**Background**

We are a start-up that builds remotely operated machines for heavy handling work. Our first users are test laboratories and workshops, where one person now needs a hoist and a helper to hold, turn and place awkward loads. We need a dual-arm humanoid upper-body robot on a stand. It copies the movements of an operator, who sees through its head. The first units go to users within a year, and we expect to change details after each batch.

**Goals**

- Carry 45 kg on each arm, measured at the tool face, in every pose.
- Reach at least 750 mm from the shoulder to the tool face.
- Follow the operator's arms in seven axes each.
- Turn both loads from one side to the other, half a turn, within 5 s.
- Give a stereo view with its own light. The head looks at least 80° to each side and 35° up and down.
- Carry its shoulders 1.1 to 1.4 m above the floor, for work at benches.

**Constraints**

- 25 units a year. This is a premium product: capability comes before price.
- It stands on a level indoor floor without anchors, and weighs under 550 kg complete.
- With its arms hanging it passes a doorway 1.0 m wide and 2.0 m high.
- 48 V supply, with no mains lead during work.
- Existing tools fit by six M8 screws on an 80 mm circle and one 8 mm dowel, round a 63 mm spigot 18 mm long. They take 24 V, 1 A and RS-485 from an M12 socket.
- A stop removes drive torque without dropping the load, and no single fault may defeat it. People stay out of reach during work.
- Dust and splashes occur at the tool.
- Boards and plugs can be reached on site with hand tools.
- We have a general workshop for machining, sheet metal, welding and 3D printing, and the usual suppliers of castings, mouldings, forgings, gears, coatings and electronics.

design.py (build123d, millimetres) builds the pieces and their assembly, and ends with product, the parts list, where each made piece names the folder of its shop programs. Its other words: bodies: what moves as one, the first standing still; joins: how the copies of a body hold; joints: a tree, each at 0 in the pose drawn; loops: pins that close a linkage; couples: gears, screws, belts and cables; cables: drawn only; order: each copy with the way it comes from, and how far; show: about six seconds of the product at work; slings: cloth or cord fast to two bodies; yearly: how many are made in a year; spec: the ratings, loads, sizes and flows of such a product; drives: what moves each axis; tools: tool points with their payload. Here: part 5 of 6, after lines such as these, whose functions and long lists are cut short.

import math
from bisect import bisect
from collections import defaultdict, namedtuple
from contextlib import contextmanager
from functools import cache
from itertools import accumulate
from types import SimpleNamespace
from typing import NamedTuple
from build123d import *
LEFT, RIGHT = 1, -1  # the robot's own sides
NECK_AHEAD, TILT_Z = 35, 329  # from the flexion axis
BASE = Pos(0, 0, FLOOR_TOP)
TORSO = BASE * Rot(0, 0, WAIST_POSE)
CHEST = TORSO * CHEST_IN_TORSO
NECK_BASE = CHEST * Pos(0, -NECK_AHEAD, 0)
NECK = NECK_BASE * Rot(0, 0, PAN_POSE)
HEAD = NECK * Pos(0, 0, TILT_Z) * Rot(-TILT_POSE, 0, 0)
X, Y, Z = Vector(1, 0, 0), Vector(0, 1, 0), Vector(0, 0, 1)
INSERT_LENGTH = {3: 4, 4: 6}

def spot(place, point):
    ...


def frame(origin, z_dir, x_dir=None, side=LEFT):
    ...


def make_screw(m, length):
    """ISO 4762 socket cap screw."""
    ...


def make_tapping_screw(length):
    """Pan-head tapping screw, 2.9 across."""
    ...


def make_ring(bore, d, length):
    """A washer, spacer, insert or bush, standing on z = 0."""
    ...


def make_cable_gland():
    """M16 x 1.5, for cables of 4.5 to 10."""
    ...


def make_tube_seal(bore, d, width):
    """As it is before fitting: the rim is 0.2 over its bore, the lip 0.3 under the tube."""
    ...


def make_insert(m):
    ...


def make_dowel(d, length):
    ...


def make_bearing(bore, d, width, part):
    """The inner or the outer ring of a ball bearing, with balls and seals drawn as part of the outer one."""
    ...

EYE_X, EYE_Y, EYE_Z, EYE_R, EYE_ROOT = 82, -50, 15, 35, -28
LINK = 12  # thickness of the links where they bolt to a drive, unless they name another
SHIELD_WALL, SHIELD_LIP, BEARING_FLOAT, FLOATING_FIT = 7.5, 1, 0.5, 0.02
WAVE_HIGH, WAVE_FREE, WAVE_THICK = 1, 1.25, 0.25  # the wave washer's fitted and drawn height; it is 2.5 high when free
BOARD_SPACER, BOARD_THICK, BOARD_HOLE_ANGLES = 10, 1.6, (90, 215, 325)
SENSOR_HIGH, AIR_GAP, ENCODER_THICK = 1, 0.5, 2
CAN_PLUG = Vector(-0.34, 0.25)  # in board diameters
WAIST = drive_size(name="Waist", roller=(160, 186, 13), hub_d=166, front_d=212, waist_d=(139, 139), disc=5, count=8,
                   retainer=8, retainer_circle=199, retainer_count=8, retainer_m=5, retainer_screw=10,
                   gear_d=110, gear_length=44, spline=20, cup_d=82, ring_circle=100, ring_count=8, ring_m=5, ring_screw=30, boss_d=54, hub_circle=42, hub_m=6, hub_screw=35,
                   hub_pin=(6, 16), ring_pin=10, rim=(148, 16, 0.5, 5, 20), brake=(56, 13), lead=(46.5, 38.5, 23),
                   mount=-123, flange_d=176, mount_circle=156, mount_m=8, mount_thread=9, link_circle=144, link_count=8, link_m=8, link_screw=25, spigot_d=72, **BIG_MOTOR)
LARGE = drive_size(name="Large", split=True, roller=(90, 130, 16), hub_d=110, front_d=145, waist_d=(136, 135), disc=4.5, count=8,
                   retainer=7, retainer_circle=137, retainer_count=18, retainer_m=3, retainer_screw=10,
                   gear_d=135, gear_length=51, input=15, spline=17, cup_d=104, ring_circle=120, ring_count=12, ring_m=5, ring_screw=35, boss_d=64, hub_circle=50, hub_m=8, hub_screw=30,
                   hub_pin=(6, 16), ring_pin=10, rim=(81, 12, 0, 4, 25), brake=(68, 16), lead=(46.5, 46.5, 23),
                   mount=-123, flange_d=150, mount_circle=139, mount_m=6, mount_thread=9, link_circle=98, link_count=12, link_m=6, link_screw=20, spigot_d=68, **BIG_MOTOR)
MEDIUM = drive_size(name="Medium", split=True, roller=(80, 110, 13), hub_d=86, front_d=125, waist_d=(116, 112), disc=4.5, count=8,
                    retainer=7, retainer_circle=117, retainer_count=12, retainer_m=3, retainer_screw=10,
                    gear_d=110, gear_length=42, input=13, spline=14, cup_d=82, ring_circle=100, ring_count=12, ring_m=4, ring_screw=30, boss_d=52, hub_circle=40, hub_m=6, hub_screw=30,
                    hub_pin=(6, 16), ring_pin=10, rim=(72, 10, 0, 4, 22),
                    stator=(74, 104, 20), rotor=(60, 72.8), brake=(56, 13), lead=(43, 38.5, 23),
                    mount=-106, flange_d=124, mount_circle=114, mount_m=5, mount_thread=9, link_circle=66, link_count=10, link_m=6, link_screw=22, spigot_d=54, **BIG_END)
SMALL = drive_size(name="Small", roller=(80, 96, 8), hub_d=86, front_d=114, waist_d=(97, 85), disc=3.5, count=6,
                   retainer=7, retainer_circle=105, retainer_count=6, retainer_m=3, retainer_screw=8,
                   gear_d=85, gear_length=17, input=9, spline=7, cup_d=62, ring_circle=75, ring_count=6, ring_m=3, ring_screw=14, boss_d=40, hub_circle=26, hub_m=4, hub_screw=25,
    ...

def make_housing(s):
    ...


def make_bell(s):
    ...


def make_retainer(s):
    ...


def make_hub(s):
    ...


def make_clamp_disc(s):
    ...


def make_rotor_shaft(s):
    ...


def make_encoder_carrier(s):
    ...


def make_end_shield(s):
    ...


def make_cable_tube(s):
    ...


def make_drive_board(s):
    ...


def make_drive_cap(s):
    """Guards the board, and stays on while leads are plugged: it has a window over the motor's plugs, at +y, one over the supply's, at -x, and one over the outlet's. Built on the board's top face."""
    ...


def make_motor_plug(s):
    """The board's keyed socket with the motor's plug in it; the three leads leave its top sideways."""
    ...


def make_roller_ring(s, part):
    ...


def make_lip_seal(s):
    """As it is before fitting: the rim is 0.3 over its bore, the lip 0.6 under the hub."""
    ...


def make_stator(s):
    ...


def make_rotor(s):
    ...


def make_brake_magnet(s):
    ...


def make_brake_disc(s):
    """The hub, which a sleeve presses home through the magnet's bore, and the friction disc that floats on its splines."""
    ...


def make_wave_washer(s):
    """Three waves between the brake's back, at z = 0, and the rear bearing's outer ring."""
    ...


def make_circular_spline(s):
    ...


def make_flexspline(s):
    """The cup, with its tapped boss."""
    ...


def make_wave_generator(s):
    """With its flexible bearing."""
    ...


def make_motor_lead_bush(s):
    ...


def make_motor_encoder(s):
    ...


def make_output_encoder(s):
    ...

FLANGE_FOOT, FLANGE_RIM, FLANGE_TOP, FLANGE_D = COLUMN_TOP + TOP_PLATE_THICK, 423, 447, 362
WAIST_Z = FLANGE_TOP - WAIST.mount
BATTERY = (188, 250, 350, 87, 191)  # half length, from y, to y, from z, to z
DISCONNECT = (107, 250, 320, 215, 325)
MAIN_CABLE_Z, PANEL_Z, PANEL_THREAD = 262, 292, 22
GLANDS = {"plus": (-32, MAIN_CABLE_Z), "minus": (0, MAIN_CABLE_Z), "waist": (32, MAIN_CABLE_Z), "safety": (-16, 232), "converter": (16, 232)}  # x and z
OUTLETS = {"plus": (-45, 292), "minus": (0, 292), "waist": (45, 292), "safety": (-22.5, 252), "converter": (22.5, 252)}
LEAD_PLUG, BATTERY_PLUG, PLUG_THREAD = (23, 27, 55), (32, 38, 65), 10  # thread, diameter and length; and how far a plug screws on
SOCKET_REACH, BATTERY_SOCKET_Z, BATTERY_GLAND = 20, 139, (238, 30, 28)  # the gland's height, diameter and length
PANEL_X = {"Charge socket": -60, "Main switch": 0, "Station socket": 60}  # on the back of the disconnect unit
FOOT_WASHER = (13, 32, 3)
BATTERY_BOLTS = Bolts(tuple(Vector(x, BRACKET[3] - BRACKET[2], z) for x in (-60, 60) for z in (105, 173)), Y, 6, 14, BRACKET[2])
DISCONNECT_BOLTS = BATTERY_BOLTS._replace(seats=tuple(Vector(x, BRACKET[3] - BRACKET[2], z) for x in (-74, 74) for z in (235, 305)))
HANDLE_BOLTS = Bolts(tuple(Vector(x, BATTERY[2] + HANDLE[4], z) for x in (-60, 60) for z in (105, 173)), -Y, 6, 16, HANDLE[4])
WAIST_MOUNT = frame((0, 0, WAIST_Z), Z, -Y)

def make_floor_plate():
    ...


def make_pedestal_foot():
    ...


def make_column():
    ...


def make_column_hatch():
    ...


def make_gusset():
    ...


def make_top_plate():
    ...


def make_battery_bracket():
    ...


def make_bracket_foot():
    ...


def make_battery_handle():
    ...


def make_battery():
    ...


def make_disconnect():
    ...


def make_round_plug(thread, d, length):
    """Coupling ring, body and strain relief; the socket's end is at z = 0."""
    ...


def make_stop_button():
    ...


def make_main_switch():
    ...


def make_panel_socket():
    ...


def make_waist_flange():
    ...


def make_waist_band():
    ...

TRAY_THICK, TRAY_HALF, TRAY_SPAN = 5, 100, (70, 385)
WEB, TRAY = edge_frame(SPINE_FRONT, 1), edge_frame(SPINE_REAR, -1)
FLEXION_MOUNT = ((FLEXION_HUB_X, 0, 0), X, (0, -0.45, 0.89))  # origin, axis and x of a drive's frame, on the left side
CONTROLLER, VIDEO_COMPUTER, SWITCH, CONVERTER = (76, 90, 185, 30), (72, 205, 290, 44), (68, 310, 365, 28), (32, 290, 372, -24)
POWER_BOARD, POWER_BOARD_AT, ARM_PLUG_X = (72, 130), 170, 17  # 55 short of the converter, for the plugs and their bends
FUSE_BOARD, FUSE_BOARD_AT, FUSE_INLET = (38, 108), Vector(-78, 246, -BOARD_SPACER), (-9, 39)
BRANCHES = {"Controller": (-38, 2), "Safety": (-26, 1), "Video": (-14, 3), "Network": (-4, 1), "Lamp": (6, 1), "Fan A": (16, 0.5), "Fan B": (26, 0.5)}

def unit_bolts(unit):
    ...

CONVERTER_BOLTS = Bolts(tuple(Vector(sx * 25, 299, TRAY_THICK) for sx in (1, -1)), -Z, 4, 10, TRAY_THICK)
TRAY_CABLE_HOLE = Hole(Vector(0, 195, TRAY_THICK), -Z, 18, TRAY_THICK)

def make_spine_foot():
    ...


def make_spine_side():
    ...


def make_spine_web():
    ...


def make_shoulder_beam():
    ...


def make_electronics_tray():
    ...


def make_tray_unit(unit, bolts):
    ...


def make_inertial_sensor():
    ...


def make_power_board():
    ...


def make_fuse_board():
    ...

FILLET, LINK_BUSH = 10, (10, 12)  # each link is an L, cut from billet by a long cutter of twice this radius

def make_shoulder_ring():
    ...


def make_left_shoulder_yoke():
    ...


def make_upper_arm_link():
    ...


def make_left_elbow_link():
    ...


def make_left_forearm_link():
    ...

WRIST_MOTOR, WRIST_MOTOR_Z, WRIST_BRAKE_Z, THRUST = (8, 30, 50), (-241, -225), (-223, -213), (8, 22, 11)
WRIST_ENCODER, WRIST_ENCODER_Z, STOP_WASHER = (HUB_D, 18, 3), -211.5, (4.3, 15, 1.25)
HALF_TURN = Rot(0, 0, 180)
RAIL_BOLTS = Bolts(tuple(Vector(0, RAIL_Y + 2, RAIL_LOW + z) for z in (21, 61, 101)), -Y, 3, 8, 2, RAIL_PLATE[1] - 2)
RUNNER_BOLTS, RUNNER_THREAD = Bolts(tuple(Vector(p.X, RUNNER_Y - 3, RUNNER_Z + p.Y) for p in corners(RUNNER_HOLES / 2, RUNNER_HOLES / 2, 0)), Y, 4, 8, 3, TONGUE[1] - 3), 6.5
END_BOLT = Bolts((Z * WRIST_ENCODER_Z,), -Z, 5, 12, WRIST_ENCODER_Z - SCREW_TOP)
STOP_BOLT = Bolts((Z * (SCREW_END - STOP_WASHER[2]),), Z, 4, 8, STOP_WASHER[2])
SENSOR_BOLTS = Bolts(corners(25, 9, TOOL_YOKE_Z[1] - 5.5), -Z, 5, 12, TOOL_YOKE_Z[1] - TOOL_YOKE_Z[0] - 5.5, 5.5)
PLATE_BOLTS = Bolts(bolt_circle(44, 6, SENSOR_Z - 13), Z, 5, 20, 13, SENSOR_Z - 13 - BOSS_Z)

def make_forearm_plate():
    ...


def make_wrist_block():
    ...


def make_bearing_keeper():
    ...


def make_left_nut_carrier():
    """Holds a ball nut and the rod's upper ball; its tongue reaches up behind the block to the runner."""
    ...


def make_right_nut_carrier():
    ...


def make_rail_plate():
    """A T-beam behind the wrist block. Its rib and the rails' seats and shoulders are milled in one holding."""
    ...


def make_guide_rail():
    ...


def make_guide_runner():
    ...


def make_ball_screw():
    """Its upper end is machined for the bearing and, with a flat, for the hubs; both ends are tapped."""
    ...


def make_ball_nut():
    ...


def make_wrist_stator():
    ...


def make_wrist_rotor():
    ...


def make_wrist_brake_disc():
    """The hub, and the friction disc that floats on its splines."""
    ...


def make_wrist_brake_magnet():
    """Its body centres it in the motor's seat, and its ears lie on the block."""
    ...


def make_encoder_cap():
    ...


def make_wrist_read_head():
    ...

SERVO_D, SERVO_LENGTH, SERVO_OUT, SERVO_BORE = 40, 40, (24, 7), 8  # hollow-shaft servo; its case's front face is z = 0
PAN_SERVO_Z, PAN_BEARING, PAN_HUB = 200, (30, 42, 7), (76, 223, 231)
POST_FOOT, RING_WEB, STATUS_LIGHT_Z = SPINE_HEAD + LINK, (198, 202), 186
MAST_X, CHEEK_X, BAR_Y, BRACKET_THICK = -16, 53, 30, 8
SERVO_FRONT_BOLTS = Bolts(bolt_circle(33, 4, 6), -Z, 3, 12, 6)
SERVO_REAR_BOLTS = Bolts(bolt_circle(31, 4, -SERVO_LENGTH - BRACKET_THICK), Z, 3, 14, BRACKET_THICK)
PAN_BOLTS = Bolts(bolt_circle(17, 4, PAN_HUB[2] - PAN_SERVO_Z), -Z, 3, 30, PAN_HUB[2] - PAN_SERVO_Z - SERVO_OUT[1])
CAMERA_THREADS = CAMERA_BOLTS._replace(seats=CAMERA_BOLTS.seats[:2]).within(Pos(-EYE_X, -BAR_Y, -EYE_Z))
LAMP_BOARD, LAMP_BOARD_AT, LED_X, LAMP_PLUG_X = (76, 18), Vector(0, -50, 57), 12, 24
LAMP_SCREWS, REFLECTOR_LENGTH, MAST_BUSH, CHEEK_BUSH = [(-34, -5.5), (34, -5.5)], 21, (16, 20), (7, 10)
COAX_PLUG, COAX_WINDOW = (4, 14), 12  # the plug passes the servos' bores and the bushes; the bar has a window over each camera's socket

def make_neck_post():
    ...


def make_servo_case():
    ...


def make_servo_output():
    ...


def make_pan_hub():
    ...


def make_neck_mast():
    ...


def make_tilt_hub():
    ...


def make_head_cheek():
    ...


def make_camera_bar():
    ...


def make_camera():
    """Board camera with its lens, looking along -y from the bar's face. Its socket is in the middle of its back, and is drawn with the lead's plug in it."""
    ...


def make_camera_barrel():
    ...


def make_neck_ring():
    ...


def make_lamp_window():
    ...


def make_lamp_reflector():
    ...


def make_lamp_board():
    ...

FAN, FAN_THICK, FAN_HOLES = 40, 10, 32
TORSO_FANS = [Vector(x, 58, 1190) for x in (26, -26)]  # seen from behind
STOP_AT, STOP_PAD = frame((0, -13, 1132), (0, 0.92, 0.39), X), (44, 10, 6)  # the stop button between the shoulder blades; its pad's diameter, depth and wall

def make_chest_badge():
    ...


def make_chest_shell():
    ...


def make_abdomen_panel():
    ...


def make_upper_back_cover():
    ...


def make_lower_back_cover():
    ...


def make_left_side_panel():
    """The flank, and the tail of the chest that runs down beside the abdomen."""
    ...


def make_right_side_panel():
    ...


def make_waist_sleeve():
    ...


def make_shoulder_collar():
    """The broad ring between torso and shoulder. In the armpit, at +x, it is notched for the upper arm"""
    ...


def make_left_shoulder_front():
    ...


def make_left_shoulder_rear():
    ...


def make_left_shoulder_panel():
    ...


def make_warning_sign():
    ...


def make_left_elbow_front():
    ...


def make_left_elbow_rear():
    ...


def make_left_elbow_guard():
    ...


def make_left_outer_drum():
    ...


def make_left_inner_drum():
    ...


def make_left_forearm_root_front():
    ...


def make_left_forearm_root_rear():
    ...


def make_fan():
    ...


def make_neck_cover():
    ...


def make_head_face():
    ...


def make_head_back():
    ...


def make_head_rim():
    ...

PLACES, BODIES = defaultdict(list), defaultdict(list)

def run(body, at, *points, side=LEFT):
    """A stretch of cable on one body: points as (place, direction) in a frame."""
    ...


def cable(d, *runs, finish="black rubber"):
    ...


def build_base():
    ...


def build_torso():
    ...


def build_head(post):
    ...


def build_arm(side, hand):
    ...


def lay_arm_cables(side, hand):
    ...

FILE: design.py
def lay_body_cables():
    home, tray, head_in_neck = BASE, TORSO * TRAY, NECK * Pos(0, 0, TILT_Z)
    tail, (high, _, gland_length) = BATTERY[2] + SOCKET_REACH + BATTERY_PLUG[2] - PLUG_THREAD, BATTERY_GLAND
    bend, slack = (high - BATTERY_SOCKET_Z) / 2, tail + 20
    cable(12, run("base", home, ((0, tail, BATTERY_SOCKET_Z), Y), ((0, slack, BATTERY_SOCKET_Z), Y), ((0, slack + bend, high - bend), Z), ((0, slack, high), -Y), ((0, DISCONNECT[2] + gland_length, high), -Y)),
          finish="orange rubber")
    waist_plug, can_plug = WAIST_Z + WAIST.plug_z, CAN_PLUG * LARGE.board_d + Z * LARGE.plug_z
    top, hole, inlet, outlet = TRAY_THICK, TRAY_CABLE_HOLE.at.Y, POWER_BOARD_AT - POWER_BOARD[1] / 2, POWER_BOARD_AT + POWER_BOARD[1] / 2

    def from_pack(gland):
        (x0, z0), (x, z) = OUTLETS[gland], GLANDS[gland]
        return run("base", home, ((x0, DISCONNECT[1] - SOCKET_REACH - LEAD_PLUG[2] + PLUG_THREAD, z0), -Y), ((x, 128, z - 7), -Y), ((x, 96, z), -Y), ((x, 58, z), -Y))

    def up_the_waist(gland, x, y):
        return from_pack(gland) + run("base", home, ((x, y, 345), Z), ((x, y, FLANGE_TOP), Z)) + run("torso", TORSO, ((x, y, WAIST_Z), Z), ((x, y, 740), Z))

    for core, x, finish in (("plus", -1, "red rubber"), ("minus", 1, "black rubber")):
        cable(5.2, up_the_waist(core, 2.8 * x, -3.7), run("torso", tray, ((-5.5 * x, inlet - 20, -17), Y), ((-5.5 * x, inlet, -17), Y)), finish=finish)
    cable(5, up_the_waist("safety", -4.2, 2), run("torso", tray, ((14, 62, 12), (0, 1, 0.4)), ((14, CONTROLLER[1], 16), Y)), finish="yellow rubber")
    cable(4.5, up_the_waist("converter", 4.3, 1.8), run("torso", tray, ((-39.5, inlet - 5, -5), Y), ((-39.5, outlet, -5), Y), ((-27, CONVERTER[1] - 12, -10), Y), ((-27, CONVERTER[1], -10), Y)), finish="orange rubber")
    cable(6, from_pack("waist"), run("base", home, ((GLANDS["waist"][0], 38, MAIN_CABLE_Z + 20), Z), ((0, 38, waist_plug), Z)))
    for x in (-1.3, 1.3):  # both channels out to the stop button, and back
        cable(2.4, run("torso", TORSO * STOP_AT, ((-x, 0, -20), -Z)), run("torso", tray, ((30 + x, 312, 50), (0.6, -1, 0.3)), ((45 + x, 280, 53), -Y), ((45 + x, 190, 53), -Y), ((45 + x, 172, top + CONTROLLER[3]), -Z)),
              finish="yellow rubber")

    def from_fuse(branch, *points, aside=Vector()):
        """From the contacts in its plug, and round the tray's edge."""
        edge, v, z = FUSE_BOARD_AT.X - FUSE_BOARD[0] / 2, FUSE_BOARD_AT.Y + BRANCHES[branch][0], FUSE_BOARD_AT.Z - BOARD_THICK - 3
        return run("torso", tray * Pos(aside), ((edge + 6, v, z), -X), ((edge, v, z), -X), ((edge - 13, v, z + 13), Z), *points)

    x, v = FUSE_BOARD_AT.X - FUSE_INLET[0], FUSE_BOARD_AT.Y + FUSE_INLET[1]
    cable(4.5, run("torso", tray, ((-12, CONVERTER[1] + 12, CONVERTER[3]), -Z), ((-14, v + 12, -40), (-0.3, -0.3, -1)), ((-40, v, -56), -X), ((x + 20, v, -56), -X), ((x, v, -36), Z), ((x, v, -22), Z)), finish="red rubber")
    for branch, unit, v in (("Controller", CONTROLLER, 166), ("Safety", CONTROLLER, 178), ("Video", VIDEO_COMPUTER, 232), ("Network", SWITCH, 326)):
        start = FUSE_BOARD_AT.Y + BRANCHES[branch][0]
        bow = [((-114 - (v - start) / 30, (start + v) / 2, 12), (0, v - start, 8))] * (abs(v - start) > 20)
        cable(3, from_fuse(branch, *bow, ((-96, v, 27), X), ((-unit[0], v, 27), X)))
    for branch, at in zip(("Fan A", "Fan B"), TORSO_FANS):
        cable(3, from_fuse(branch, ((-108, 310, 36 + at.X / 13), (0.2, 1, 0.2)), ((-70, 350, 44 + at.X / 13), (1, 0.3, 0.1))), run("torso", TORSO * HALF_TURN, (at + Vector(0, 6, -FAN / 2), Z)))
    cable(3, run("torso", tray, ((0, CONTROLLER[1], 16), -Y), ((0, 68, 12), (0, -1, -0.4))), run("torso", TORSO, ((0, 5.5, 740), -Z), ((0, 5.5, WAIST_Z), -Z)),
          run("base", home, ((0, 5.5, FLANGE_TOP), -Z), ((0, 5.5, 412), -Z), ((3.5, 20, 398), (0.25, 1, 0)), ((7, 38, 412), Z), ((7.5, 38, waist_plug - 9), Z), (spot(WAIST_MOUNT, can_plug), (0.8, -0.6, 0.2))), finish="yellow rubber")
    for side in HANDS:
        flexion = CHEST * frame(*FLEXION_MOUNT, side)
        cable(3, run("torso", tray, ((CONTROLLER[0], 148, 16), (0.8, 1, 0)), ((CONTROLLER[0] + 3, 162, 16), Y), ((CONTROLLER[0] + 3, 378, 12), Y), ((60, 400, 12), -X), ((38, 416, 8), (-0.3, 1, -0.4)), side=side),
              run("torso", flexion, ((-60, 7, LARGE.plug_z), X), ((-44, 7, LARGE.plug_z), X), (can_plug, (1, 1, 0))), finish="yellow rubber")
    for (x0, v0), (x1, v1) in (((CONTROLLER[0], 172), (VIDEO_COMPUTER[0], 226)), ((VIDEO_COMPUTER[0], 266), (SWITCH[0], 326))):  # the network ports are in the units' sides, in the open
        cable(5, run("torso", tray, ((x0, v0, 26), X), ((98, v0, 26), X), ((118, (v0 + v1) / 2, 26), Y), ((98, v1, 26), -X), ((x1, v1, 26), -X)), finish="green rubber")
    cable(3, run("torso", tray, ((12, SWITCH[2], 16), Y), ((12, 470, 18), Y)), run("torso", CHEST, ((12, 70, 85), Z), ((12, 56, 97), -Y), ((12, 44, 97), -Y)))

    def up_the_neck(y, z):
        """Through both servos and the cheek's bush, in which the lead lies at y and z."""
        return (run("torso", tray, ((-y, 426, -8 + z), Y)) + run("torso", NECK_BASE, ((-1.2 - z, y, 60), Z), ((-1.2 - z, y, 150), Z))
                + run("neck", NECK, ((-1.2 - z, y, 232), Z), ((-1.2 - z, y, 256), Z), ((-16, y, 270 - z), -X), ((-22, y, 270 - z), -X), ((-35 - z, y, 283), Z), ((-35 - z, y, TILT_Z - 13), Z))
                + run("neck", head_in_neck, ((-21.5, y, z), X)) + run("head", HEAD, ((30, y, z), X), ((CHEEK_X + BRACKET_THICK - 2, y, z), X)))

    plug_end = BAR_Y + COAX_PLUG[1]
    for side, y, behind in ((LEFT, 1.6, [((EYE_X - 4, plug_end - 4, -7), (0.2, 1, 0.4)), ((EYE_X, plug_end + 10, EYE_Z - 9), Z)]), (RIGHT, -1.6, [((66, plug_end - 4, -9), (0, 1, 0.3)), ((45, 58, 22), (-1, 0, 0.3)), ((-66, 58, 18), -X)])):
        cable(1.8, run("torso", tray, ((-3 * y, VIDEO_COMPUTER[2], 42), Y), ((-3 * y, SWITCH[2], 39), (0, 1, -0.3))), up_the_neck(y, -0.8),
              run("head", HEAD, ((66.5 + y / 2, y + 0.5, -7.5), (0.1, 0.3, -1)), ((69 + 2 * y, y + 12, -14), Y), *behind, ((side * EYE_X, plug_end + 1, EYE_Z), -Y), ((side * EYE_X, plug_end, EYE_Z), -Y)))
    for k, finish in ((1, "red rubber"), (-1, "black rubber")):  # the lamp's two cores, side by side
        cable(1.1, from_fuse("Lamp", ((-111, 300, 20), Y), ((-104, 384, 8), (0.4, 1, 0)), ((-40, 398, 14), X), ((-8, 408, 4), (0.6, 1, -0.7)), aside=Vector(-0.4, -0.4, 0.4) * k), up_the_neck(0.6 * k, 1),
              run("head", HEAD * Pos(0.6 * k, 0, 0), ((65.6, -6.6, 1.6), (0, -1, 0.2)), ((65, -13, 10), Z), ((64, -10, 52), Z), ((52, -14, 64), (-0.8, -0.6, 0)), (LAMP_BOARD_AT + Vector(LAMP_PLUG_X, BOARD_THICK, 0), -Y)),
              finish=finish)
    servo = PAN_SERVO_Z - SERVO_LENGTH
    cable(2.5, run("torso", tray, ((0, outlet - 8, -15), Y), ((-4, CONVERTER[1], -28), Y), ((-8, CONVERTER[2], -28), Y), ((-8, 420, -12), Y)), run("torso", NECK_BASE, ((-8, 13, 60), Z), ((-8, 13, servo), Z)), finish="red rubber")
    cable(2.5, run("torso", tray, ((-4, CONTROLLER[2], 26), Y), ((-4, hole + 1, 16), -Z), ((-4, hole + 4, 2), (0, 0.3, -1)), ((14, 216, -4), (1, 1, 0)), ((35, 290, -5), Y), ((35, 372, -5), Y), ((13, 420, -12), Y)),
          run("torso", NECK_BASE, ((-8, -13, 60), Z), ((-8, -13, servo), Z)), finish="yellow rubber")
    cable(2.5, run("torso", NECK_BASE, ((18, 0, servo), -Z), ((10, 0, servo - 8), -X), ((2, 0, servo), Z)), run("neck", NECK, ((2, 0, 232), Z), ((4, 0, TILT_Z - SERVO_D / 2), Z)), finish="red rubber")
    cable(2, run("torso", CHEST, ((12, 20, 97), -Y)), run("torso", NECK_BASE, ((8, 36, 125), Z), ((0, 30, STATUS_LIGHT_Z), Z)), finish="red rubber")


HANDS = {LEFT: "left", RIGHT: "right"}
# Ratings are rated N m, peak N m and degrees a second. A strain wave set passes 80% of the motor's torque, the flat one 65%; the boards limit the peak to the rating.
#   axis        45 kg and the arm, worst pose   motor x ratio    brake x ratio      the reducer bears: mean, repeated peak
#   waist       2 x 45 kg at reach: 129 kg m2   3.6 x 100: 288   2.5 x 100 = 250    216, 333
#   shoulder    450                             3.6 x 160: 460   4.5 x 160 = 720    586, 841
#   roll        240                             2 x 160: 256     2.5 x 160 = 400    281, 484
#   elbow       215                             3.6 x 100: 288   4.5 x 100 = 450    484, 738
#   twist       35                              0.7 x 100: 45    1 x 100 = 100      47, 110
WAIST_RATIO, SHOULDER_RATIO, ROLL_RATIO, ELBOW_RATIO, TWIST_RATIO = 100, 160, 160, 100, 100
WAIST_RATING, SHOULDER_RATING, ROLL_RATING, ELBOW_RATING, TWIST_RATING = (137, 330, 45), (455, 750, 90), (250, 420, 100), (255, 480, 120), (45, 100, 180)
WRIST_RATING = {"rated": 70, "peak": 95, "speed": 180, "brake": True}
NECK_RATING = {"rated": 2.5, "peak": 5, "speed": 180}
build_base()
build_head(build_torso())
for arm in HANDS.items():
    build_arm(*arm)
    lay_arm_cables(*arm)
lay_body_cables()


# ---------------------------------------------------------------- parts list
def made(material, finish, *names, **more):
    return {name: {"folder": name.lower().replace(" ", "_"), "material": material, "finish": finish, **more} for name in names}


def bought(what, finish, material, grams, threads=()):
    """A unit that is sold as such: grams by the name of each of its pieces."""
    return {name: {"bought": what, "finish": finish, "material": material, "grams": g, **({"threads": list(threads)} if threads and k == 0 else {})} for k, (name, g) in enumerate(grams.items())}


def panel_thread(male, at, way, d=PANEL_THREAD):
    return {"male": male, "d": d, "pitch": 1.5, "from": tuple(at), "to": tuple(at + way)}


def pairs(*names):
    return [f"{hand.capitalize()} {name}" for hand in HANDS.values() for name in names]


def drive_pieces(s, motor, brake, roller, reducers):
    n, (bore, d, width) = s.name, s.roller
    pieces = {
        **made(AL7075, "dark grey anodised aluminium", f"{n} housing", *[f"{n} bell"] * s.split, f"{n} retainer"), **made(AL7075, "aluminium", f"{n} hub", f"{n} clamp disc", f"{n} end shield"),
        **made("steel C45", "steel", f"{n} rotor shaft"), **made(AL6061, "aluminium", f"{n} cable tube"),
        **bought(f"frameless brushless motor {s.stator[1]} x {s.stator[2]}, 48 V, {motor[0]}, with thermistor", "copper", "steel", {f"{n} stator": motor[1], f"{n} rotor": motor[2]}),
        **bought(f"spring-applied brake {s.brake[0]} x {s.brake[1]}, 24 V, {brake[0]}", "blackened steel", "steel", {f"{n} brake magnet": brake[1], f"{n} brake disc": brake[2]}, s.brake_bolts.threads()),
        **bought(f"crossed roller bearing {bore} x {d} x {width}, {roller[2]}", "steel", "bearing steel 100Cr6", {f"{n} roller bearing outer": roller[0], f"{n} roller bearing inner": roller[1]}),
        **bought(f"lip seal {s.hub_d} x {s.hub_d + 8} x 4.5", "black rubber", "rubber NBR", {f"{n} lip seal": round(s.hub_d / 20)})}
    for name, (what, fixed, output, driven) in reducers.items():
        pieces |= bought(what, "steel", "alloy steel 42CrMo4", {f"{name} flexspline": output, f"{name} circular spline": fixed, f"{name} wave generator": driven}, s.hub_bolts.threads())
    return pieces


AL7075, AL6061, S235, SATIN, BLACK_METAL = "aluminium 7075-T6", "aluminium 6061-T6", "mild steel S235", "#242527 paint", "#151516 paint"
BLACK_ANODISED = "#151516 anodised aluminium"
BIG_MOTOR_DATA, MEDIUM_BRAKE_DATA = ("3.6 N m at 20 A, peak 6.8 N m at 38 A, 2400 rpm", 950, 390), ("2.5 N m, 8 W", 170, 22)
PIECES = {
    **made(S235, "#4b4140 paint", "Floor plate"),
    **made(S235, BLACK_METAL, "Pedestal foot", "Column", "Gusset", "Top plate", "Column hatch", "Bracket foot", "Battery bracket"),
    **made(AL6061, "#242527 anodised aluminium", "Waist flange"), **made(AL6061, "#504e4c anodised aluminium", "Waist band"), **made(AL6061, BLACK_METAL, "Battery handle"),
    **made(AL6061, "aluminium", "Spine foot", "Spine web", "Shoulder beam", "Electronics tray", "Splash plate",
           "Neck post", "Pan hub", "Neck mast", "Tool block"),
    **made(AL6061, BLACK_ANODISED, "Camera barrel", "Tilt hub", "Head cheek", "Camera bar"),
    **made(AL7075, BLACK_ANODISED, "Shoulder ring", "Upper arm link", *pairs("shoulder yoke", "elbow link", "forearm link"), "Side member", "Forearm plate", "Wrist block", "Rail plate", "Wrist ear", "Tool plate"),
    **made(AL7075, "aluminium", "Spine side", "Bearing keeper", "Push rod", "Tool yoke"),
    **made("steel C45", "blackened steel", "Large encoder carrier", "Small encoder carrier", "Encoder cap"),
    **made("alloy steel 42CrMo4", "blackened steel", "Wrist cross", *pairs("nut carrier")),
    **bought("roller guide of size 12, long runner 27 x 20 x 58, C0 14.6 kN, 110 N m, rail 122 long, tapped from below", "steel", "stainless steel 420", {"Guide rail": 115, "Guide runner": 95}, RAIL_BOLTS.threads()),
    **made("PA12", SATIN, "Waist sleeve", "Abdomen panel", "Chest shell", "Chest badge", "Lower back cover", "Upper back cover", "Neck cover", "Shoulder collar", "Upper arm rear", "Forearm front", "Forearm rear", "Wrist cuff", "Boot tray",
           *pairs("side panel", "shoulder front", "shoulder rear", "shoulder panel", "upper arm front", "elbow front", "elbow rear", "elbow guard", "outer drum", "inner drum",
                  "forearm root front", "forearm root rear")),
    **made("PA12", BLACK_METAL, "Head face", "Head back"), **made("PA12", "#1d3fae paint", "Head rim"), **made("PA12", "black plastic", "Large drive cap", "Small drive cap"),
    **made("PA12", "#e4e4e0 paint", "Lamp reflector"),
    **made("acrylic", "white plastic", "Neck ring"), **made("acrylic", "clear", "Lamp window"),
    **{name: {"bought": f"rectangular rubber bellows 140 x 128 to 126 x 116, five folds, on the {name.split()[0].lower()} wrist", "finish": "black rubber", "material": "rubber CR", "grams": 190} for name in pairs("bellows")},
    **made("FR4", "green plastic", "Large drive board", "Elbow drive board", "Small drive board", "Power board", "Fuse board", "Lamp board"), **made("FR4", "black plastic", "Wrist board"),
    **drive_pieces(WAIST, BIG_MOTOR_DATA, MEDIUM_BRAKE_DATA, (310, 280, "C0 40 kN"),
                   {"Waist": (f"strain wave reducer set, size 32, cup type 110 x 44, rigid hollow wave generator, {WAIST_RATIO}:1, mean 216 N m, repeated peak 333 N m", 390, 230, 270)}),
    **drive_pieces(LARGE, BIG_MOTOR_DATA, ("4.5 N m, 10 W", 290, 30), (430, 320, "C 31 kN, C0 45 kN"),
                   {name: (f"high-torque strain wave reducer set, size 40, cup type 135 x 51, rigid hollow wave generator, {ratio}:1, mean {mean} N m, repeated peak {peak} N m", 700, 400, 600)
                    for name, ratio, mean, peak in (("Large", SHOULDER_RATIO, 586, 841), ("Elbow", ELBOW_RATIO, 484, 738))}),
    **drive_pieces(MEDIUM, ("2 N m at 13 A, peak 4.4 N m at 30 A, 2900 rpm", 530, 200), MEDIUM_BRAKE_DATA, (220, 170, "C 20 kN, C0 30 kN"),
                   {"Medium": (f"high-torque strain wave reducer set, size 32, cup type 110 x 42, rigid hollow wave generator, {ROLL_RATIO}:1, mean 281 N m, repeated peak 484 N m", 380, 220, 290)}),
    **drive_pieces(SMALL, ("0.7 N m at 6 A, peak 1.6 N m at 14 A", 190, 75), ("1 N m, 5 W", 100, 12), (68, 60, "C0 11 kN"),
                   {"Small": (f"flat strain wave reducer set, size 25, 85 x 17, {TWIST_RATIO}:1, mean 47 N m, repeated peak 110 N m", 100, 60, 80)}),
    **{f"{s.name} wave washer": {"bought": f"wave washer for a bearing of {s.ball[1]}, {WAVE_THICK} thick, 2.5 high, {force} N at {WAVE_HIGH}", "finish": "blackened steel", "material": "spring steel",
                                 "grams": round(s.ball[1] / 100, 1), "flexible": True} for s, force in ((LARGE, 25), (SMALL, 20))},
    **{name: entry for s in (LARGE, SMALL) for part, d in (("motor", s.motor_ring[1]), ("output", s.output_ring))
       for name, entry in bought(f"absolute magnetic encoder ring {d} x {ENCODER_THICK}, two nonius tracks", "blackened steel", "steel", {f"{s.name} {part} encoder": round(d / 5)}).items()},
    **{name: entry for s in (LARGE, SMALL) for bore, d, width in [s.steady]
       for name, entry in bought(f"sealed thin ball bearing {bore} x {d} x {width}", "steel", "bearing steel 100Cr6", {f"Bearing {bore}x{d} outer": round(d / 9), f"Bearing {bore}x{d} inner": 1}).items()},
    **{name: entry for s in (LARGE, SMALL) for name, entry in bought("lip seal {} x {} x {}".format(*s.tube_seal), "black rubber", "rubber NBR", {f"{s.name} tube seal": 0.6}).items()},
    **bought("keyed motor plug MR60 in its upright board socket, 30 A, peak 60 A", "yellow plastic", "PA6", {"Large motor plug": 9}),
    **bought("keyed motor plug MR30 in its upright board socket, 15 A, peak 30 A", "yellow plastic", "PA6", {"Small motor plug": 3}),
    **bought("frameless brushless motor 50 x 16, hub with flatted bore 8, 48 V, 0.5 N m at 5 A, peak 1.4 N m at 14 A, with thermistor", "copper", "steel", {"Wrist stator": 110, "Wrist rotor": 65}),
    **bought("spring-applied brake 50 x 10 with three mounting ears, hub with flatted bore 8, 24 V, 0.8 N m, 4 W", "blackened steel", "steel", {"Wrist brake magnet": 100, "Wrist brake disc": 14}),
    **bought("absolute magnetic encoder ring 12 x 18 x 3", "blackened steel", "steel", {"Wrist encoder": 4}),
    **bought("multiturn encoder read head, 5 V", "black plastic", "PBT-GF30", {"Wrist read head": 1}),
    **bought("ball screw 10 x 2, ends machined, with round collared nut 20 x 22", "steel", "bearing steel 100Cr6", {"Ball screw": 62, "Ball nut": 38}, END_BOLT.threads() + STOP_BOLT.threads()),
    **bought("wide washer 4.3 x 15 x 1.25", "zinc steel", "steel", {"Stop washer": 1.6}), **bought("wide washer 13 x 32 x 3", "zinc steel", "steel", {"Wide washer M12": 16}),
    **bought("double-row angular contact bearing 8 x 22 x 11", "steel", "bearing steel 100Cr6", {"Bearing 30/8 outer": 14, "Bearing 30/8 inner": 5}),
    **bought("ball bearing 6806, 30 x 42 x 7", "steel", "bearing steel 100Cr6", {"Bearing 6806 outer": 17, "Bearing 6806 inner": 9}),
    **{f"Bearing {size} {part}": {"bought": f"BEARING {size}"} for size in (6805, 6803) for part in ("outer", "inner")},
    **bought("spherical plain bearing 5 x 19, with extended ball", "steel", "bearing steel 100Cr6", {"Joint race": 4, "Joint ball": 10}),
    **bought("drawn cup needle bearing HK0810, 8 x 12 x 10", "steel", "bearing steel 100Cr6", {"Needle bearing": 3}),
    **bought("thrust washer 8.2 x 15 x 1", "bronze", "sintered bronze", {"Thrust washer": 0.9}),
    **{name: entry for pin in PLACES if pin.startswith("Hardened pin") for d, length in [map(int, pin.split()[-1].split("x"))]
       for name, entry in bought(f"hardened dowel pin ISO 8734, {d} m6 x {length}", "steel", "bearing steel 100Cr6", {pin: round(0.0062 * d * d * length, 1)}).items()},
    **bought("cable bush 10 x 12 x 12", "black rubber", "rubber CR", {"Link cable bush": 0.6}), **bought("cable bush 15 x 18 x 5", "black rubber", "rubber CR", {"Tray cable bush": 0.5}),
    **bought("cable bush 9 x 11 x 14", "black rubber", "rubber CR", {"Cross cable bush": 0.6}),
    **bought("cable bush 16 x 20 x 8", "black rubber", "rubber CR", {"Mast cable bush": 1.2}), **bought("cable bush 7 x 10 x 8", "black rubber", "rubber CR", {"Cheek cable bush": 0.4}),
    "Cable gland": {"bought": "GLAND M16"},
    **bought("six-axis force sensor 68 x 18, 24 V, 1500 N, 100 N m", "stainless steel", "stainless steel 304", {"Force sensor": 330}, SENSOR_BOLTS.threads() + PLATE_BOLTS.threads()),
    **bought("band clamp, 8 wide, 480 long", "blackened steel", "stainless steel 304", {"Upper band clamp": 18}),
    **bought("band clamp with lock and two screw holes, 8 wide, 440 long", "blackened steel", "stainless steel 304", {"Lower band clamp": 28}),
    **bought("hollow-shaft servo actuator 40 x 47, 48 V, 100:1, peak 5 N m, with driver and encoder", "black paint", AL6061, {"Servo case": 150, "Servo output": 50}, SERVO_FRONT_BOLTS.threads() + SERVO_REAR_BOLTS.threads()),
    **bought("colour camera 29 x 29 with lens, GMSL2 and 12 V 3 W over one coaxial lead, with snap-on MMCX plug", "black paint", AL6061, {"Camera": 85}, CAMERA_THREADS.threads()),
    **bought("LED ring 56 x 60 x 10, 24 V 2 W", "white plastic", "silicone", {"Status light": 6}),
    **bought("inertial sensor 40 x 24 x 10, 24 V 0.5 W", "orange paint", AL6061, {"Inertial sensor": 18}),
    **bought("fan 40 x 40 x 10, 24 V 1 W", "black plastic", "PBT-GF30", {"Fan": 15}),
    **bought("self-adhesive warning sign, crushing of hands, 50 wide, 1 thick", "yellow plastic", "acrylic", {"Warning sign": 1.5}),

    **bought("real-time controller with four CAN FD ports and safety logic, 24 V 25 W", "dark grey paint", AL6061, {"Controller": 650}, unit_bolts(CONTROLLER).threads()),
    **bought("video computer with two GMSL2 camera ports, 24 V 36 W", "black paint", AL6061, {"Video computer": 700}, unit_bolts(VIDEO_COMPUTER).threads()),
    **bought("network switch with radio link, 24 V 8 W", "blue paint", AL6061, {"Network switch": 300}, unit_bolts(SWITCH).threads()),
    **bought("DC converter 48 V to 24 V 12 A", "aluminium", AL6061, {"Converter": 280}, CONVERTER_BOLTS.threads()),
    **bought("lithium battery 48 V 20 Ah, 100 A, with protection, thermistor and keyed socket", BLACK_METAL, AL6061, {"Battery": 7500},
             BATTERY_BOLTS.threads() + HANDLE_BOLTS.threads() + [panel_thread(True, Vector(0, BATTERY[2] + SOCKET_REACH, BATTERY_SOCKET_Z), -Y * (PLUG_THREAD + 3), BATTERY_PLUG[0])]),
    **bought("battery disconnect unit 48 V 100 A, with four fuses, precharge, braking resistor, safety relay, two contactors, battery lead and five keyed sockets", BLACK_METAL, AL6061, {"Disconnect unit": 2200},
             DISCONNECT_BOLTS.threads() + [panel_thread(False, Vector(x, DISCONNECT[2], PANEL_Z), -Y * 30) for x in PANEL_X.values()]
             + [panel_thread(True, Vector(x, DISCONNECT[1] - SOCKET_REACH, z), Y * (PLUG_THREAD + 3), LEAD_PLUG[0]) for x, z in OUTLETS.values()]),
    **{name: entry for piece, size, poles, finish, grams in (
        ("Battery plug", BATTERY_PLUG, "two poles, 100 A", "orange plastic", 140), ("Plus plug", LEAD_PLUG, "one pole, 80 A, key A", "red plastic", 45),
        ("Minus plug", LEAD_PLUG, "one pole, 80 A, key B", "black plastic", 45), ("Waist plug", LEAD_PLUG, "two poles, 40 A", "black plastic", 45),
        ("Safety plug", LEAD_PLUG, "twelve poles, 24 V 3 A", "yellow plastic", 40), ("Converter plug", LEAD_PLUG, "three poles, 16 A", "orange plastic", 40))
       for name, entry in bought(f"round screw-locked plug M{size[0]}, wired in the field, {poles}", finish, "PA6", {piece: grams}, [panel_thread(False, Vector(), -Z * PLUG_THREAD, size[0])]).items()},
    **{name: entry for what, finish, grams in (("emergency stop button 22 mm, two channels, 24 V", "red plastic", {"Stop button": 35}), ("lockable main switch 22 mm, 48 V 100 A", "red plastic", {"Main switch": 120}),
                                               ("keyed charge socket 22 mm, three poles, 58 V 20 A", "black plastic", {"Charge socket": 30}),
                                               ("keyed socket 22 mm, twelve poles, 24 V 3 A, for the operator's station", "black plastic", {"Station socket": 30}))
       for name, entry in bought(what, finish, "PA6", grams, [panel_thread(True, Vector(), -Z * 20)]).items()},
    **bought("ring nut M22 x 1.5 for panel switches", "black plastic", "PA6", {"Button nut": 2}, [panel_thread(False, Vector(), Z * 5)]),
    **bought("M12 socket, four poles, for 24 V 1 A and RS-485", "stainless steel", "brass C360", {"Tool socket": 14}),
    **{name: entry for s in (LARGE, SMALL) for d in [s.lead[2]]
       for name, entry in bought(f"cable bush {d - 2} x {d} x {SHIELD_WALL}", "black rubber", "rubber CR", {f"{s.name} lead bush": round(d / 30, 1)}).items()},
    **bought("spacer 3.2 x 6 x 10", "white plastic", "PA6", {"Spacer 3x10": 0.2}), **bought("spacer 3.2 x 6 x 6", "white plastic", "PA6", {"Spacer 3x6": 0.15}),
    **{name: {"bought": f"{standard} {name.split()[-1]}", **more} for name in PLACES for start, standard, more in
       (("Screw", "ISO4762", {}), ("Tapping screw", "TAPPING", {}), ("Washer", "ISO7089", {}), ("Dowel", "ISO2338", {})) if name.startswith(start)},
    **{f"Insert M{m}": {"bought": f"INSERT M{m}x{length}"} for m, length in INSERT_LENGTH.items()}}
PIECES["Servo output"]["threads"], PIECES["Guide runner"]["threads"] = PAN_BOLTS.threads(), RUNNER_BOLTS.threads(RUNNER_THREAD)


def copies(name, piece):
    return [at * piece for at in PLACES[name]]


if __name__ == "__main__":
    assembly = Compound(children=[
        *copies("Floor plate", make_floor_plate()),  # Floor plate
        *copies("Pedestal foot", make_pedestal_foot()),  # Pedestal foot
        *copies("Column", make_column()),  # Column
        *copies("Gusset", make_gusset()),  # Gusset
        *copies("Top plate", make_top_plate()),  # Top plate
        *copies("Wide washer M12", make_ring(*FOOT_WASHER)),  # Wide washer M12
        *copies("Screw M12x30", make_screw(12, 30)),  # Screw M12x30
        *copies("Cable gland", make_cable_gland()),  # Cable gland
        *copies("Column hatch", make_column_hatch()),  # Column hatch
        *copies("Screw M5x8", make_screw(5, 8)),  # Screw M5x8
        *copies("Bracket foot", make_bracket_foot()),  # Bracket foot
        *copies("Battery bracket", make_battery_bracket()),  # Battery bracket
        *copies("Disconnect unit", make_disconnect()),  # Disconnect unit
        *copies("Screw M6x14", make_screw(6, 14)),  # Screw M6x14
        *copies("Stop button", make_stop_button()),  # Stop button
        *copies("Button nut", make_ring(PANEL_THREAD, 29, 5)),  # Button nut
        *copies("Battery", make_battery()),  # Battery
        *copies("Battery handle", make_battery_handle()),  # Battery handle
        *copies("Main switch", make_main_switch()),  # Main switch
        *copies("Charge socket", make_panel_socket()),  # Charge socket
        *copies("Station socket", make_panel_socket()),  # Station socket
        *copies("Screw M6x16", make_screw(6, 16)),  # Screw M6x16
        *copies("Washer M8", make_ring(8.4, 16, 1.6)),  # Washer M8
        *copies("Screw M8x18", make_screw(8, 18)),  # Screw M8x18
        *copies("Plus plug", make_round_plug(*LEAD_PLUG)),  # Plus plug
        *copies("Minus plug", make_round_plug(*LEAD_PLUG)),  # Minus plug
        *copies("Waist plug", make_round_plug(*LEAD_PLUG)),  # Waist plug
        *copies("Safety plug", make_round_plug(*LEAD_PLUG)),  # Safety plug
        *copies("Converter plug", make_round_plug(*LEAD_PLUG)),  # Converter plug
        *copies("Battery plug", make_round_plug(*BATTERY_PLUG)),  # Battery plug
        *copies("Waist flange", make_waist_flange()),  # Waist flange
        *copies("Waist housing", make_housing(WAIST)),  # Waist housing
        *copies("Bearing 6805 outer", make_bearing(*LARGE.ball, "outer")),  # Bearing 6805 outer
        *copies("Bearing 6805 inner", make_bearing(*LARGE.ball, "inner")),  # Bearing 6805 inner
        *copies("Waist stator", make_stator(WAIST)),  # Waist stator
        *copies("Waist rotor shaft", make_rotor_shaft(WAIST)),  # Waist rotor shaft
        *copies("Waist rotor", make_rotor(WAIST)),  # Waist rotor
        *copies("Waist end shield", make_end_shield(WAIST)),  # Waist end shield
        *copies("Waist brake magnet", make_brake_magnet(WAIST)),  # Waist brake magnet
        *copies("Waist brake disc", make_brake_disc(WAIST)),  # Waist brake disc
        *copies("Large wave washer", make_wave_washer(LARGE)),  # Large wave washer
        *copies("Screw M3x12", make_screw(3, 12)),  # Screw M3x12
        *copies("Hardened pin 5x10", make_dowel(5, 10)),  # Hardened pin 5x10
        *copies("Waist circular spline", make_circular_spline(WAIST)),  # Waist circular spline
        *copies("Waist flexspline", make_flexspline(WAIST)),  # Waist flexspline
        *copies("Waist wave generator", make_wave_generator(WAIST)),  # Waist wave generator
        *copies("Screw M5x20", make_screw(5, 20)),  # Screw M5x20
        *copies("Waist clamp disc", make_clamp_disc(WAIST)),  # Waist clamp disc
        *copies("Hardened pin 6x16", make_dowel(6, 16)),  # Hardened pin 6x16
        *copies("Waist roller bearing outer", make_roller_ring(WAIST, "outer")),  # Waist roller bearing outer
        *copies("Waist roller bearing inner", make_roller_ring(WAIST, "inner")),  # Waist roller bearing inner
        *copies("Waist hub", make_hub(WAIST)),  # Waist hub
        *copies("Waist cable tube", make_cable_tube(WAIST)),  # Waist cable tube
        *copies("Large cable tube", make_cable_tube(LARGE)),  # Large cable tube
        *copies("Dowel 4x12", make_dowel(4, 12)),  # Dowel 4x12
        *copies("Dowel 4x16", make_dowel(4, 16)),  # Dowel 4x16
        *copies("Screw M6x35", make_screw(6, 35)),  # Screw M6x35
        *copies("Waist retainer", make_retainer(WAIST)),  # Waist retainer
        *copies("Waist lip seal", make_lip_seal(WAIST)),  # Waist lip seal
        *copies("Screw M5x10", make_screw(5, 10)),  # Screw M5x10
        *copies("Large motor encoder", make_motor_encoder(LARGE)),  # Large motor encoder
        *copies("Large encoder carrier", make_encoder_carrier(LARGE)),  # Large encoder carrier
        *copies("Bearing 18x24 outer", make_bearing(*LARGE.steady, "outer")),  # Bearing 18x24 outer
        *copies("Bearing 18x24 inner", make_bearing(*LARGE.steady, "inner")),  # Bearing 18x24 inner
        *copies("Large tube seal", make_tube_seal(*LARGE.tube_seal)),  # Large tube seal
        *copies("Large lead bush", make_motor_lead_bush(LARGE)),  # Large lead bush
        *copies("Large motor plug", make_motor_plug(LARGE)),  # Large motor plug
        *copies("Large output encoder", make_output_encoder(LARGE)),  # Large output encoder
        *copies("Spacer 3x10", make_ring(3.2, 6, 10)),  # Spacer 3x10
        *copies("Large drive board", make_drive_board(LARGE)),  # Large drive board
        *copies("Large drive cap", make_drive_cap(LARGE)),  # Large drive cap
        *copies("Screw M3x20", make_screw(3, 20)),  # Screw M3x20
        *copies("Screw M8x25", make_screw(8, 25)),  # Screw M8x25
        *copies("Waist band", make_waist_band()),  # Waist band
        *copies("Screw M4x12", make_screw(4, 12)),  # Screw M4x12
        *copies("Screw M10x25", make_screw(10, 25)),  # Screw M10x25
        *copies("Spine foot", make_spine_foot()),  # Spine foot
        *copies("Waist sleeve", make_waist_sleeve()),  # Waist sleeve
        *copies("Insert M4", make_insert(4)),  # Insert M4
        *copies("Screw M4x20", make_screw(4, 20)),  # Screw M4x20
        *copies("Spine side", make_spine_side()),  # Spine side
        *copies("Large housing", make_housing(LARGE)),  # Large housing
        *copies("Large stator", make_stator(LARGE)),  # Large stator
        *copies("Large rotor shaft", make_rotor_shaft(LARGE)),  # Large rotor shaft
        *copies("Large rotor", make_rotor(LARGE)),  # Large rotor
        *copies("Large end shield", make_end_shield(LARGE)),  # Large end shield
        *copies("Large brake magnet", make_brake_magnet(LARGE)),  # Large brake magnet
        *copies("Large brake disc", make_brake_disc(LARGE)),  # Large brake disc
        *copies("Large circular spline", make_circular_spline(LARGE)),  # Large circular spline
        *copies("Large flexspline", make_flexspline(LARGE)),  # Large flexspline
        *copies("Large wave generator", make_wave_generator(LARGE)),  # Large wave generator
        *copies("Large bell", make_bell(LARGE)),  # Large bell
        *copies("Large clamp disc", make_clamp_disc(LARGE)),  # Large clamp disc
        *copies("Large roller bearing outer", make_roller_ring(LARGE, "outer")),  # Large roller bearing outer
        *copies("Large roller bearing inner", make_roller_ring(LARGE, "inner")),  # Large roller bearing inner
        *copies("Large hub", make_hub(LARGE)),  # Large hub
        *copies("Large retainer", make_retainer(LARGE)),  # Large retainer
        *copies("Large lip seal", make_lip_seal(LARGE)),  # Large lip seal
        *copies("Screw M4x10", make_screw(4, 10)),  # Screw M4x10
        *copies("Screw M6x25", make_screw(6, 25)),  # Screw M6x25
        *copies("Screw M6x20", make_screw(6, 20)),  # Screw M6x20
        *copies("Spine web", make_spine_web()),  # Spine web
        *copies("Shoulder beam", make_shoulder_beam()),  # Shoulder beam
        *copies("Inertial sensor", make_inertial_sensor()),  # Inertial sensor
        *copies("Screw M3x16", make_screw(3, 16)),  # Screw M3x16
        *copies("Neck post", make_neck_post()),  # Neck post
        *copies("Servo case", make_servo_case()),  # Servo case
        *copies("Servo output", make_servo_output()),  # Servo output
        *copies("Status light", make_ring(56.1, 60, 10)),  # Status light
        *copies("Screw M4x18", make_screw(4, 18)),  # Screw M4x18
        *copies("Abdomen panel", make_abdomen_panel()),  # Abdomen panel
        *copies("Screw M4x14", make_screw(4, 14)),  # Screw M4x14
        *copies("Chest shell", make_chest_shell()),  # Chest shell
        *copies("Chest badge", make_chest_badge()),  # Chest badge
        *copies("Electronics tray", make_electronics_tray()),  # Electronics tray
        *copies("Tray cable bush", make_ring(15, TRAY_CABLE_HOLE.d, TRAY_THICK)),  # Tray cable bush
        *copies("Controller", make_tray_unit(CONTROLLER, unit_bolts(CONTROLLER))),  # Controller
        *copies("Video computer", make_tray_unit(VIDEO_COMPUTER, unit_bolts(VIDEO_COMPUTER))),  # Video computer
        *copies("Network switch", make_tray_unit(SWITCH, unit_bolts(SWITCH))),  # Network switch
        *copies("Converter", make_tray_unit(CONVERTER, CONVERTER_BOLTS)),  # Converter
        *copies("Power board", make_power_board()),  # Power board
        *copies("Fuse board", make_fuse_board()),  # Fuse board
        *copies("Screw M5x14", make_screw(5, 14)),  # Screw M5x14
        *copies("Lower back cover", make_lower_back_cover()),  # Lower back cover
        *copies("Upper back cover", make_upper_back_cover()),  # Upper back cover
        *copies("Fan", make_fan()),  # Fan
        *copies("Tapping screw 2.9x16", make_tapping_screw(16)),  # Tapping screw 2.9x16
        *copies("Left side panel", make_left_side_panel()),  # Left side panel
        *copies("Right side panel", make_right_side_panel()),  # Right side panel
        *copies("Neck ring", make_neck_ring()),  # Neck ring
        *copies("Bearing 6806 outer", make_bearing(*PAN_BEARING, "outer")),  # Bearing 6806 outer
        *copies("Bearing 6806 inner", make_bearing(*PAN_BEARING, "inner")),  # Bearing 6806 inner
        *copies("Pan hub", make_pan_hub()),  # Pan hub
        *copies("Neck mast", make_neck_mast()),  # Neck mast
        *copies("Mast cable bush", make_ring(*MAST_BUSH, BRACKET_THICK)),  # Mast cable bush
        *copies("Screw M3x30", make_screw(3, 30)),  # Screw M3x30
        *copies("Screw M3x14", make_screw(3, 14)),  # Screw M3x14
        *copies("Neck cover", make_neck_cover()),  # Neck cover
        *copies("Screw M3x10", make_screw(3, 10)),  # Screw M3x10
        *copies("Tilt hub", make_tilt_hub()),  # Tilt hub
        *copies("Head cheek", make_head_cheek()),  # Head cheek
        *copies("Cheek cable bush", make_ring(*CHEEK_BUSH, BRACKET_THICK)),  # Cheek cable bush
        *copies("Screw M3x35", make_screw(3, 35)),  # Screw M3x35
        *copies("Camera bar", make_camera_bar()),  # Camera bar
        *copies("Screw M4x16", make_screw(4, 16)),  # Screw M4x16
        *copies("Camera", make_camera()),  # Camera
        *copies("Head face", make_head_face()),  # Head face
        *copies("Lamp board", make_lamp_board()),  # Lamp board
        *copies("Tapping screw 2.9x9.5", make_tapping_screw(9.5)),  # Tapping screw 2.9x9.5
        *copies("Tapping screw 2.9x13", make_tapping_screw(13)),  # Tapping screw 2.9x13
        *copies("Lamp reflector", make_lamp_reflector()),  # Lamp reflector
        *copies("Lamp window", make_lamp_window()),  # Lamp window
        *copies("Camera barrel", make_camera_barrel()),  # Camera barrel
        *copies("Head back", make_head_back()),  # Head back
        *copies("Head rim", make_head_rim()),  # Head rim
        *copies("Shoulder ring", make_shoulder_ring()),  # Shoulder ring
        *copies("Shoulder collar", make_shoulder_collar()),  # Shoulder collar
        *copies("Left shoulder yoke", make_left_shoulder_yoke()),  # Left shoulder yoke
        *copies("Link cable bush", make_ring(*LINK_BUSH, LINK)),  # Link cable bush
        *copies("Left shoulder front", make_left_shoulder_front()),  # Left shoulder front
        *copies("Left shoulder rear", make_left_shoulder_rear()),  # Left shoulder rear
        *copies("Screw M4x25", make_screw(4, 25)),  # Screw M4x25
        *copies("Left shoulder panel", make_left_shoulder_panel()),  # Left shoulder panel
        *copies("Warning sign", make_warning_sign()),  # Warning sign
        *copies("Upper arm link", make_upper_arm_link()),  # Upper arm link
        *copies("Medium housing", make_housing(MEDIUM)),  # Medium housing
        *copies("Medium stator", make_stator(MEDIUM)),  # Medium stator
        *copies("Medium rotor shaft", make_rotor_shaft(MEDIUM)),  # Medium rotor shaft
        *copies("Medium rotor", make_rotor(MEDIUM)),  # Medium rotor
        *copies("Medium end shield", make_end_shield(MEDIUM)),  # Medium end shield
        *copies("Medium brake magnet", make_brake_magnet(MEDIUM)),  # Medium brake magnet
        *copies("Medium brake disc", make_brake_disc(MEDIUM)),  # Medium brake disc
        *copies("Hardened pin 4x10", make_dowel(4, 10)),  # Hardened pin 4x10
        *copies("Medium circular spline", make_circular_spline(MEDIUM)),  # Medium circular spline
        *copies("Medium flexspline", make_flexspline(MEDIUM)),  # Medium flexspline
        *copies("Medium wave generator", make_wave_generator(MEDIUM)),  # Medium wave generator
        *copies("Medium bell", make_bell(MEDIUM)),  # Medium bell
        *copies("Medium clamp disc", make_clamp_disc(MEDIUM)),  # Medium clamp disc
        *copies("Medium roller bearing outer", make_roller_ring(MEDIUM, "outer")),  # Medium roller bearing outer
        *copies("Medium roller bearing inner", make_roller_ring(MEDIUM, "inner")),  # Medium roller bearing inner
        *copies("Medium hub", make_hub(MEDIUM)),  # Medium hub
        *copies("Medium cable tube", make_cable_tube(MEDIUM)),  # Medium cable tube
        *copies("Screw M5x25", make_screw(5, 25)),  # Screw M5x25
        *copies("Medium retainer", make_retainer(MEDIUM)),  # Medium retainer
        *copies("Medium lip seal", make_lip_seal(MEDIUM)),  # Medium lip seal
        *copies("Screw M3x8", make_screw(3, 8)),  # Screw M3x8
        *copies("Left elbow link", make_left_elbow_link()),  # Left elbow link
        *copies("Screw M6x22", make_screw(6, 22)),  # Screw M6x22
        *copies("Elbow circular spline", make_circular_spline(LARGE)),  # Elbow circular spline
        *copies("Elbow flexspline", make_flexspline(LARGE)),  # Elbow flexspline
        *copies("Elbow wave generator", make_wave_generator(LARGE)),  # Elbow wave generator
        *copies("Elbow drive board", make_drive_board(LARGE)),  # Elbow drive board
        *copies("Left forearm link", make_left_forearm_link()),  # Left forearm link
        *copies("Small housing", make_housing(SMALL)),  # Small housing
        *copies("Bearing 6803 outer", make_bearing(*SMALL.ball, "outer")),  # Bearing 6803 outer
        *copies("Bearing 6803 inner", make_bearing(*SMALL.ball, "inner")),  # Bearing 6803 inner
        *copies("Small stator", make_stator(SMALL)),  # Small stator
        *copies("Small rotor shaft", make_rotor_shaft(SMALL)),  # Small rotor shaft
        *copies("Small rotor", make_rotor(SMALL)),  # Small rotor
        *copies("Small end shield", make_end_shield(SMALL)),  # Small end shield
        *copies("Small brake magnet", make_brake_magnet(SMALL)),  # Small brake magnet
        *copies("Small brake disc", make_brake_disc(SMALL)),  # Small brake disc
        *copies("Small wave washer", make_wave_washer(SMALL)),  # Small wave washer
        *copies("Hardened pin 3x8", make_dowel(3, 8)),  # Hardened pin 3x8
        *copies("Small circular spline", make_circular_spline(SMALL)),  # Small circular spline
        *copies("Small flexspline", make_flexspline(SMALL)),  # Small flexspline
        *copies("Small wave generator", make_wave_generator(SMALL)),  # Small wave generator
        *copies("Small clamp disc", make_clamp_disc(SMALL)),  # Small clamp disc
        *copies("Hardened pin 4x12", make_dowel(4, 12)),  # Hardened pin 4x12
        *copies("Small roller bearing outer", make_roller_ring(SMALL, "outer")),  # Small roller bearing outer
        *copies("Small roller bearing inner", make_roller_ring(SMALL, "inner")),  # Small roller bearing inner
        *copies("Small hub", make_hub(SMALL)),  # Small hub
        *copies("Small cable tube", make_cable_tube(SMALL)),  # Small cable tube
        *copies("Small retainer", make_retainer(SMALL)),  # Small retainer
        *copies("Small lip seal", make_lip_seal(SMALL)),  # Small lip seal
        *copies("Small motor encoder", make_motor_encoder(SMALL)),  # Small motor encoder
        *copies("Small encoder carrier", make_encoder_carrier(SMALL)),  # Small encoder carrier
        *copies("Bearing 12x18 outer", make_bearing(*SMALL.steady, "outer")),  # Bearing 12x18 outer
        *copies("Bearing 12x18 inner", make_bearing(*SMALL.steady, "inner")),  # Bearing 12x18 inner
        *copies("Small tube seal", make_tube_seal(*SMALL.tube_seal)),  # Small tube seal
        *copies("Small lead bush", make_motor_lead_bush(SMALL)),  # Small lead bush
        *copies("Small motor plug", make_motor_plug(SMALL)),  # Small motor plug
        *copies("Small output encoder", make_output_encoder(SMALL)),  # Small output encoder
        *copies("Small drive board", make_drive_board(SMALL)),  # Small drive board
        *copies("Small drive cap", make_drive_cap(SMALL)),  # Small drive cap
        *copies("Left elbow front", make_left_elbow_front()),  # Left elbow front
        *copies("Left elbow rear", make_left_elbow_rear()),  # Left elbow rear
        *copies("Left forearm root front", make_left_forearm_root_front()),  # Left forearm root front
        *copies("Left forearm root rear", make_left_forearm_root_rear()),  # Left forearm root rear
        *copies("Left outer drum", make_left_outer_drum()),  # Left outer drum
        *copies("Left inner drum", make_left_inner_drum()),  # Left inner drum
        *copies("Left elbow guard", make_left_elbow_guard()),  # Left elbow guard
        *copies("Forearm plate", make_forearm_plate()),  # Forearm plate
        *copies("Wrist block", make_wrist_block()),  # Wrist block
        *copies("Bearing 30/8 outer", make_bearing(*THRUST, "outer")),  # Bearing 30/8 outer
        *copies("Bearing 30/8 inner", make_bearing(*THRUST, "inner")),  # Bearing 30/8 inner
        *copies("Bearing keeper", make_bearing_keeper()),  # Bearing keeper
        *copies("Rail plate", make_rail_plate()),  # Rail plate
        *copies("Guide rail", make_guide_rail()),  # Guide rail
        *copies("Guide runner", make_guide_runner()),  # Guide runner
        *copies("Left nut carrier", make_left_nut_carrier()),  # Left nut carrier
        *copies("Ball screw", make_ball_screw()),  # Ball screw
        *copies("Ball nut", make_ball_nut()),  # Ball nut
        *copies("Stop washer", make_ring(*STOP_WASHER)),  # Stop washer
        *copies("Right nut carrier", make_right_nut_carrier()),  # Right nut carrier
        *copies("Wrist stator", make_wrist_stator()),  # Wrist stator
        *copies("Wrist rotor", make_wrist_rotor()),  # Wrist rotor
        *copies("Wrist brake magnet", make_wrist_brake_magnet()),  # Wrist brake magnet
        *copies("Wrist brake disc", make_wrist_brake_disc()),  # Wrist brake disc
        *copies("Encoder cap", make_encoder_cap()),  # Encoder cap
        *copies("Wrist encoder", make_ring(*WRIST_ENCODER)),  # Wrist encoder
        *copies("Wrist read head", make_wrist_read_head()),  # Wrist read head
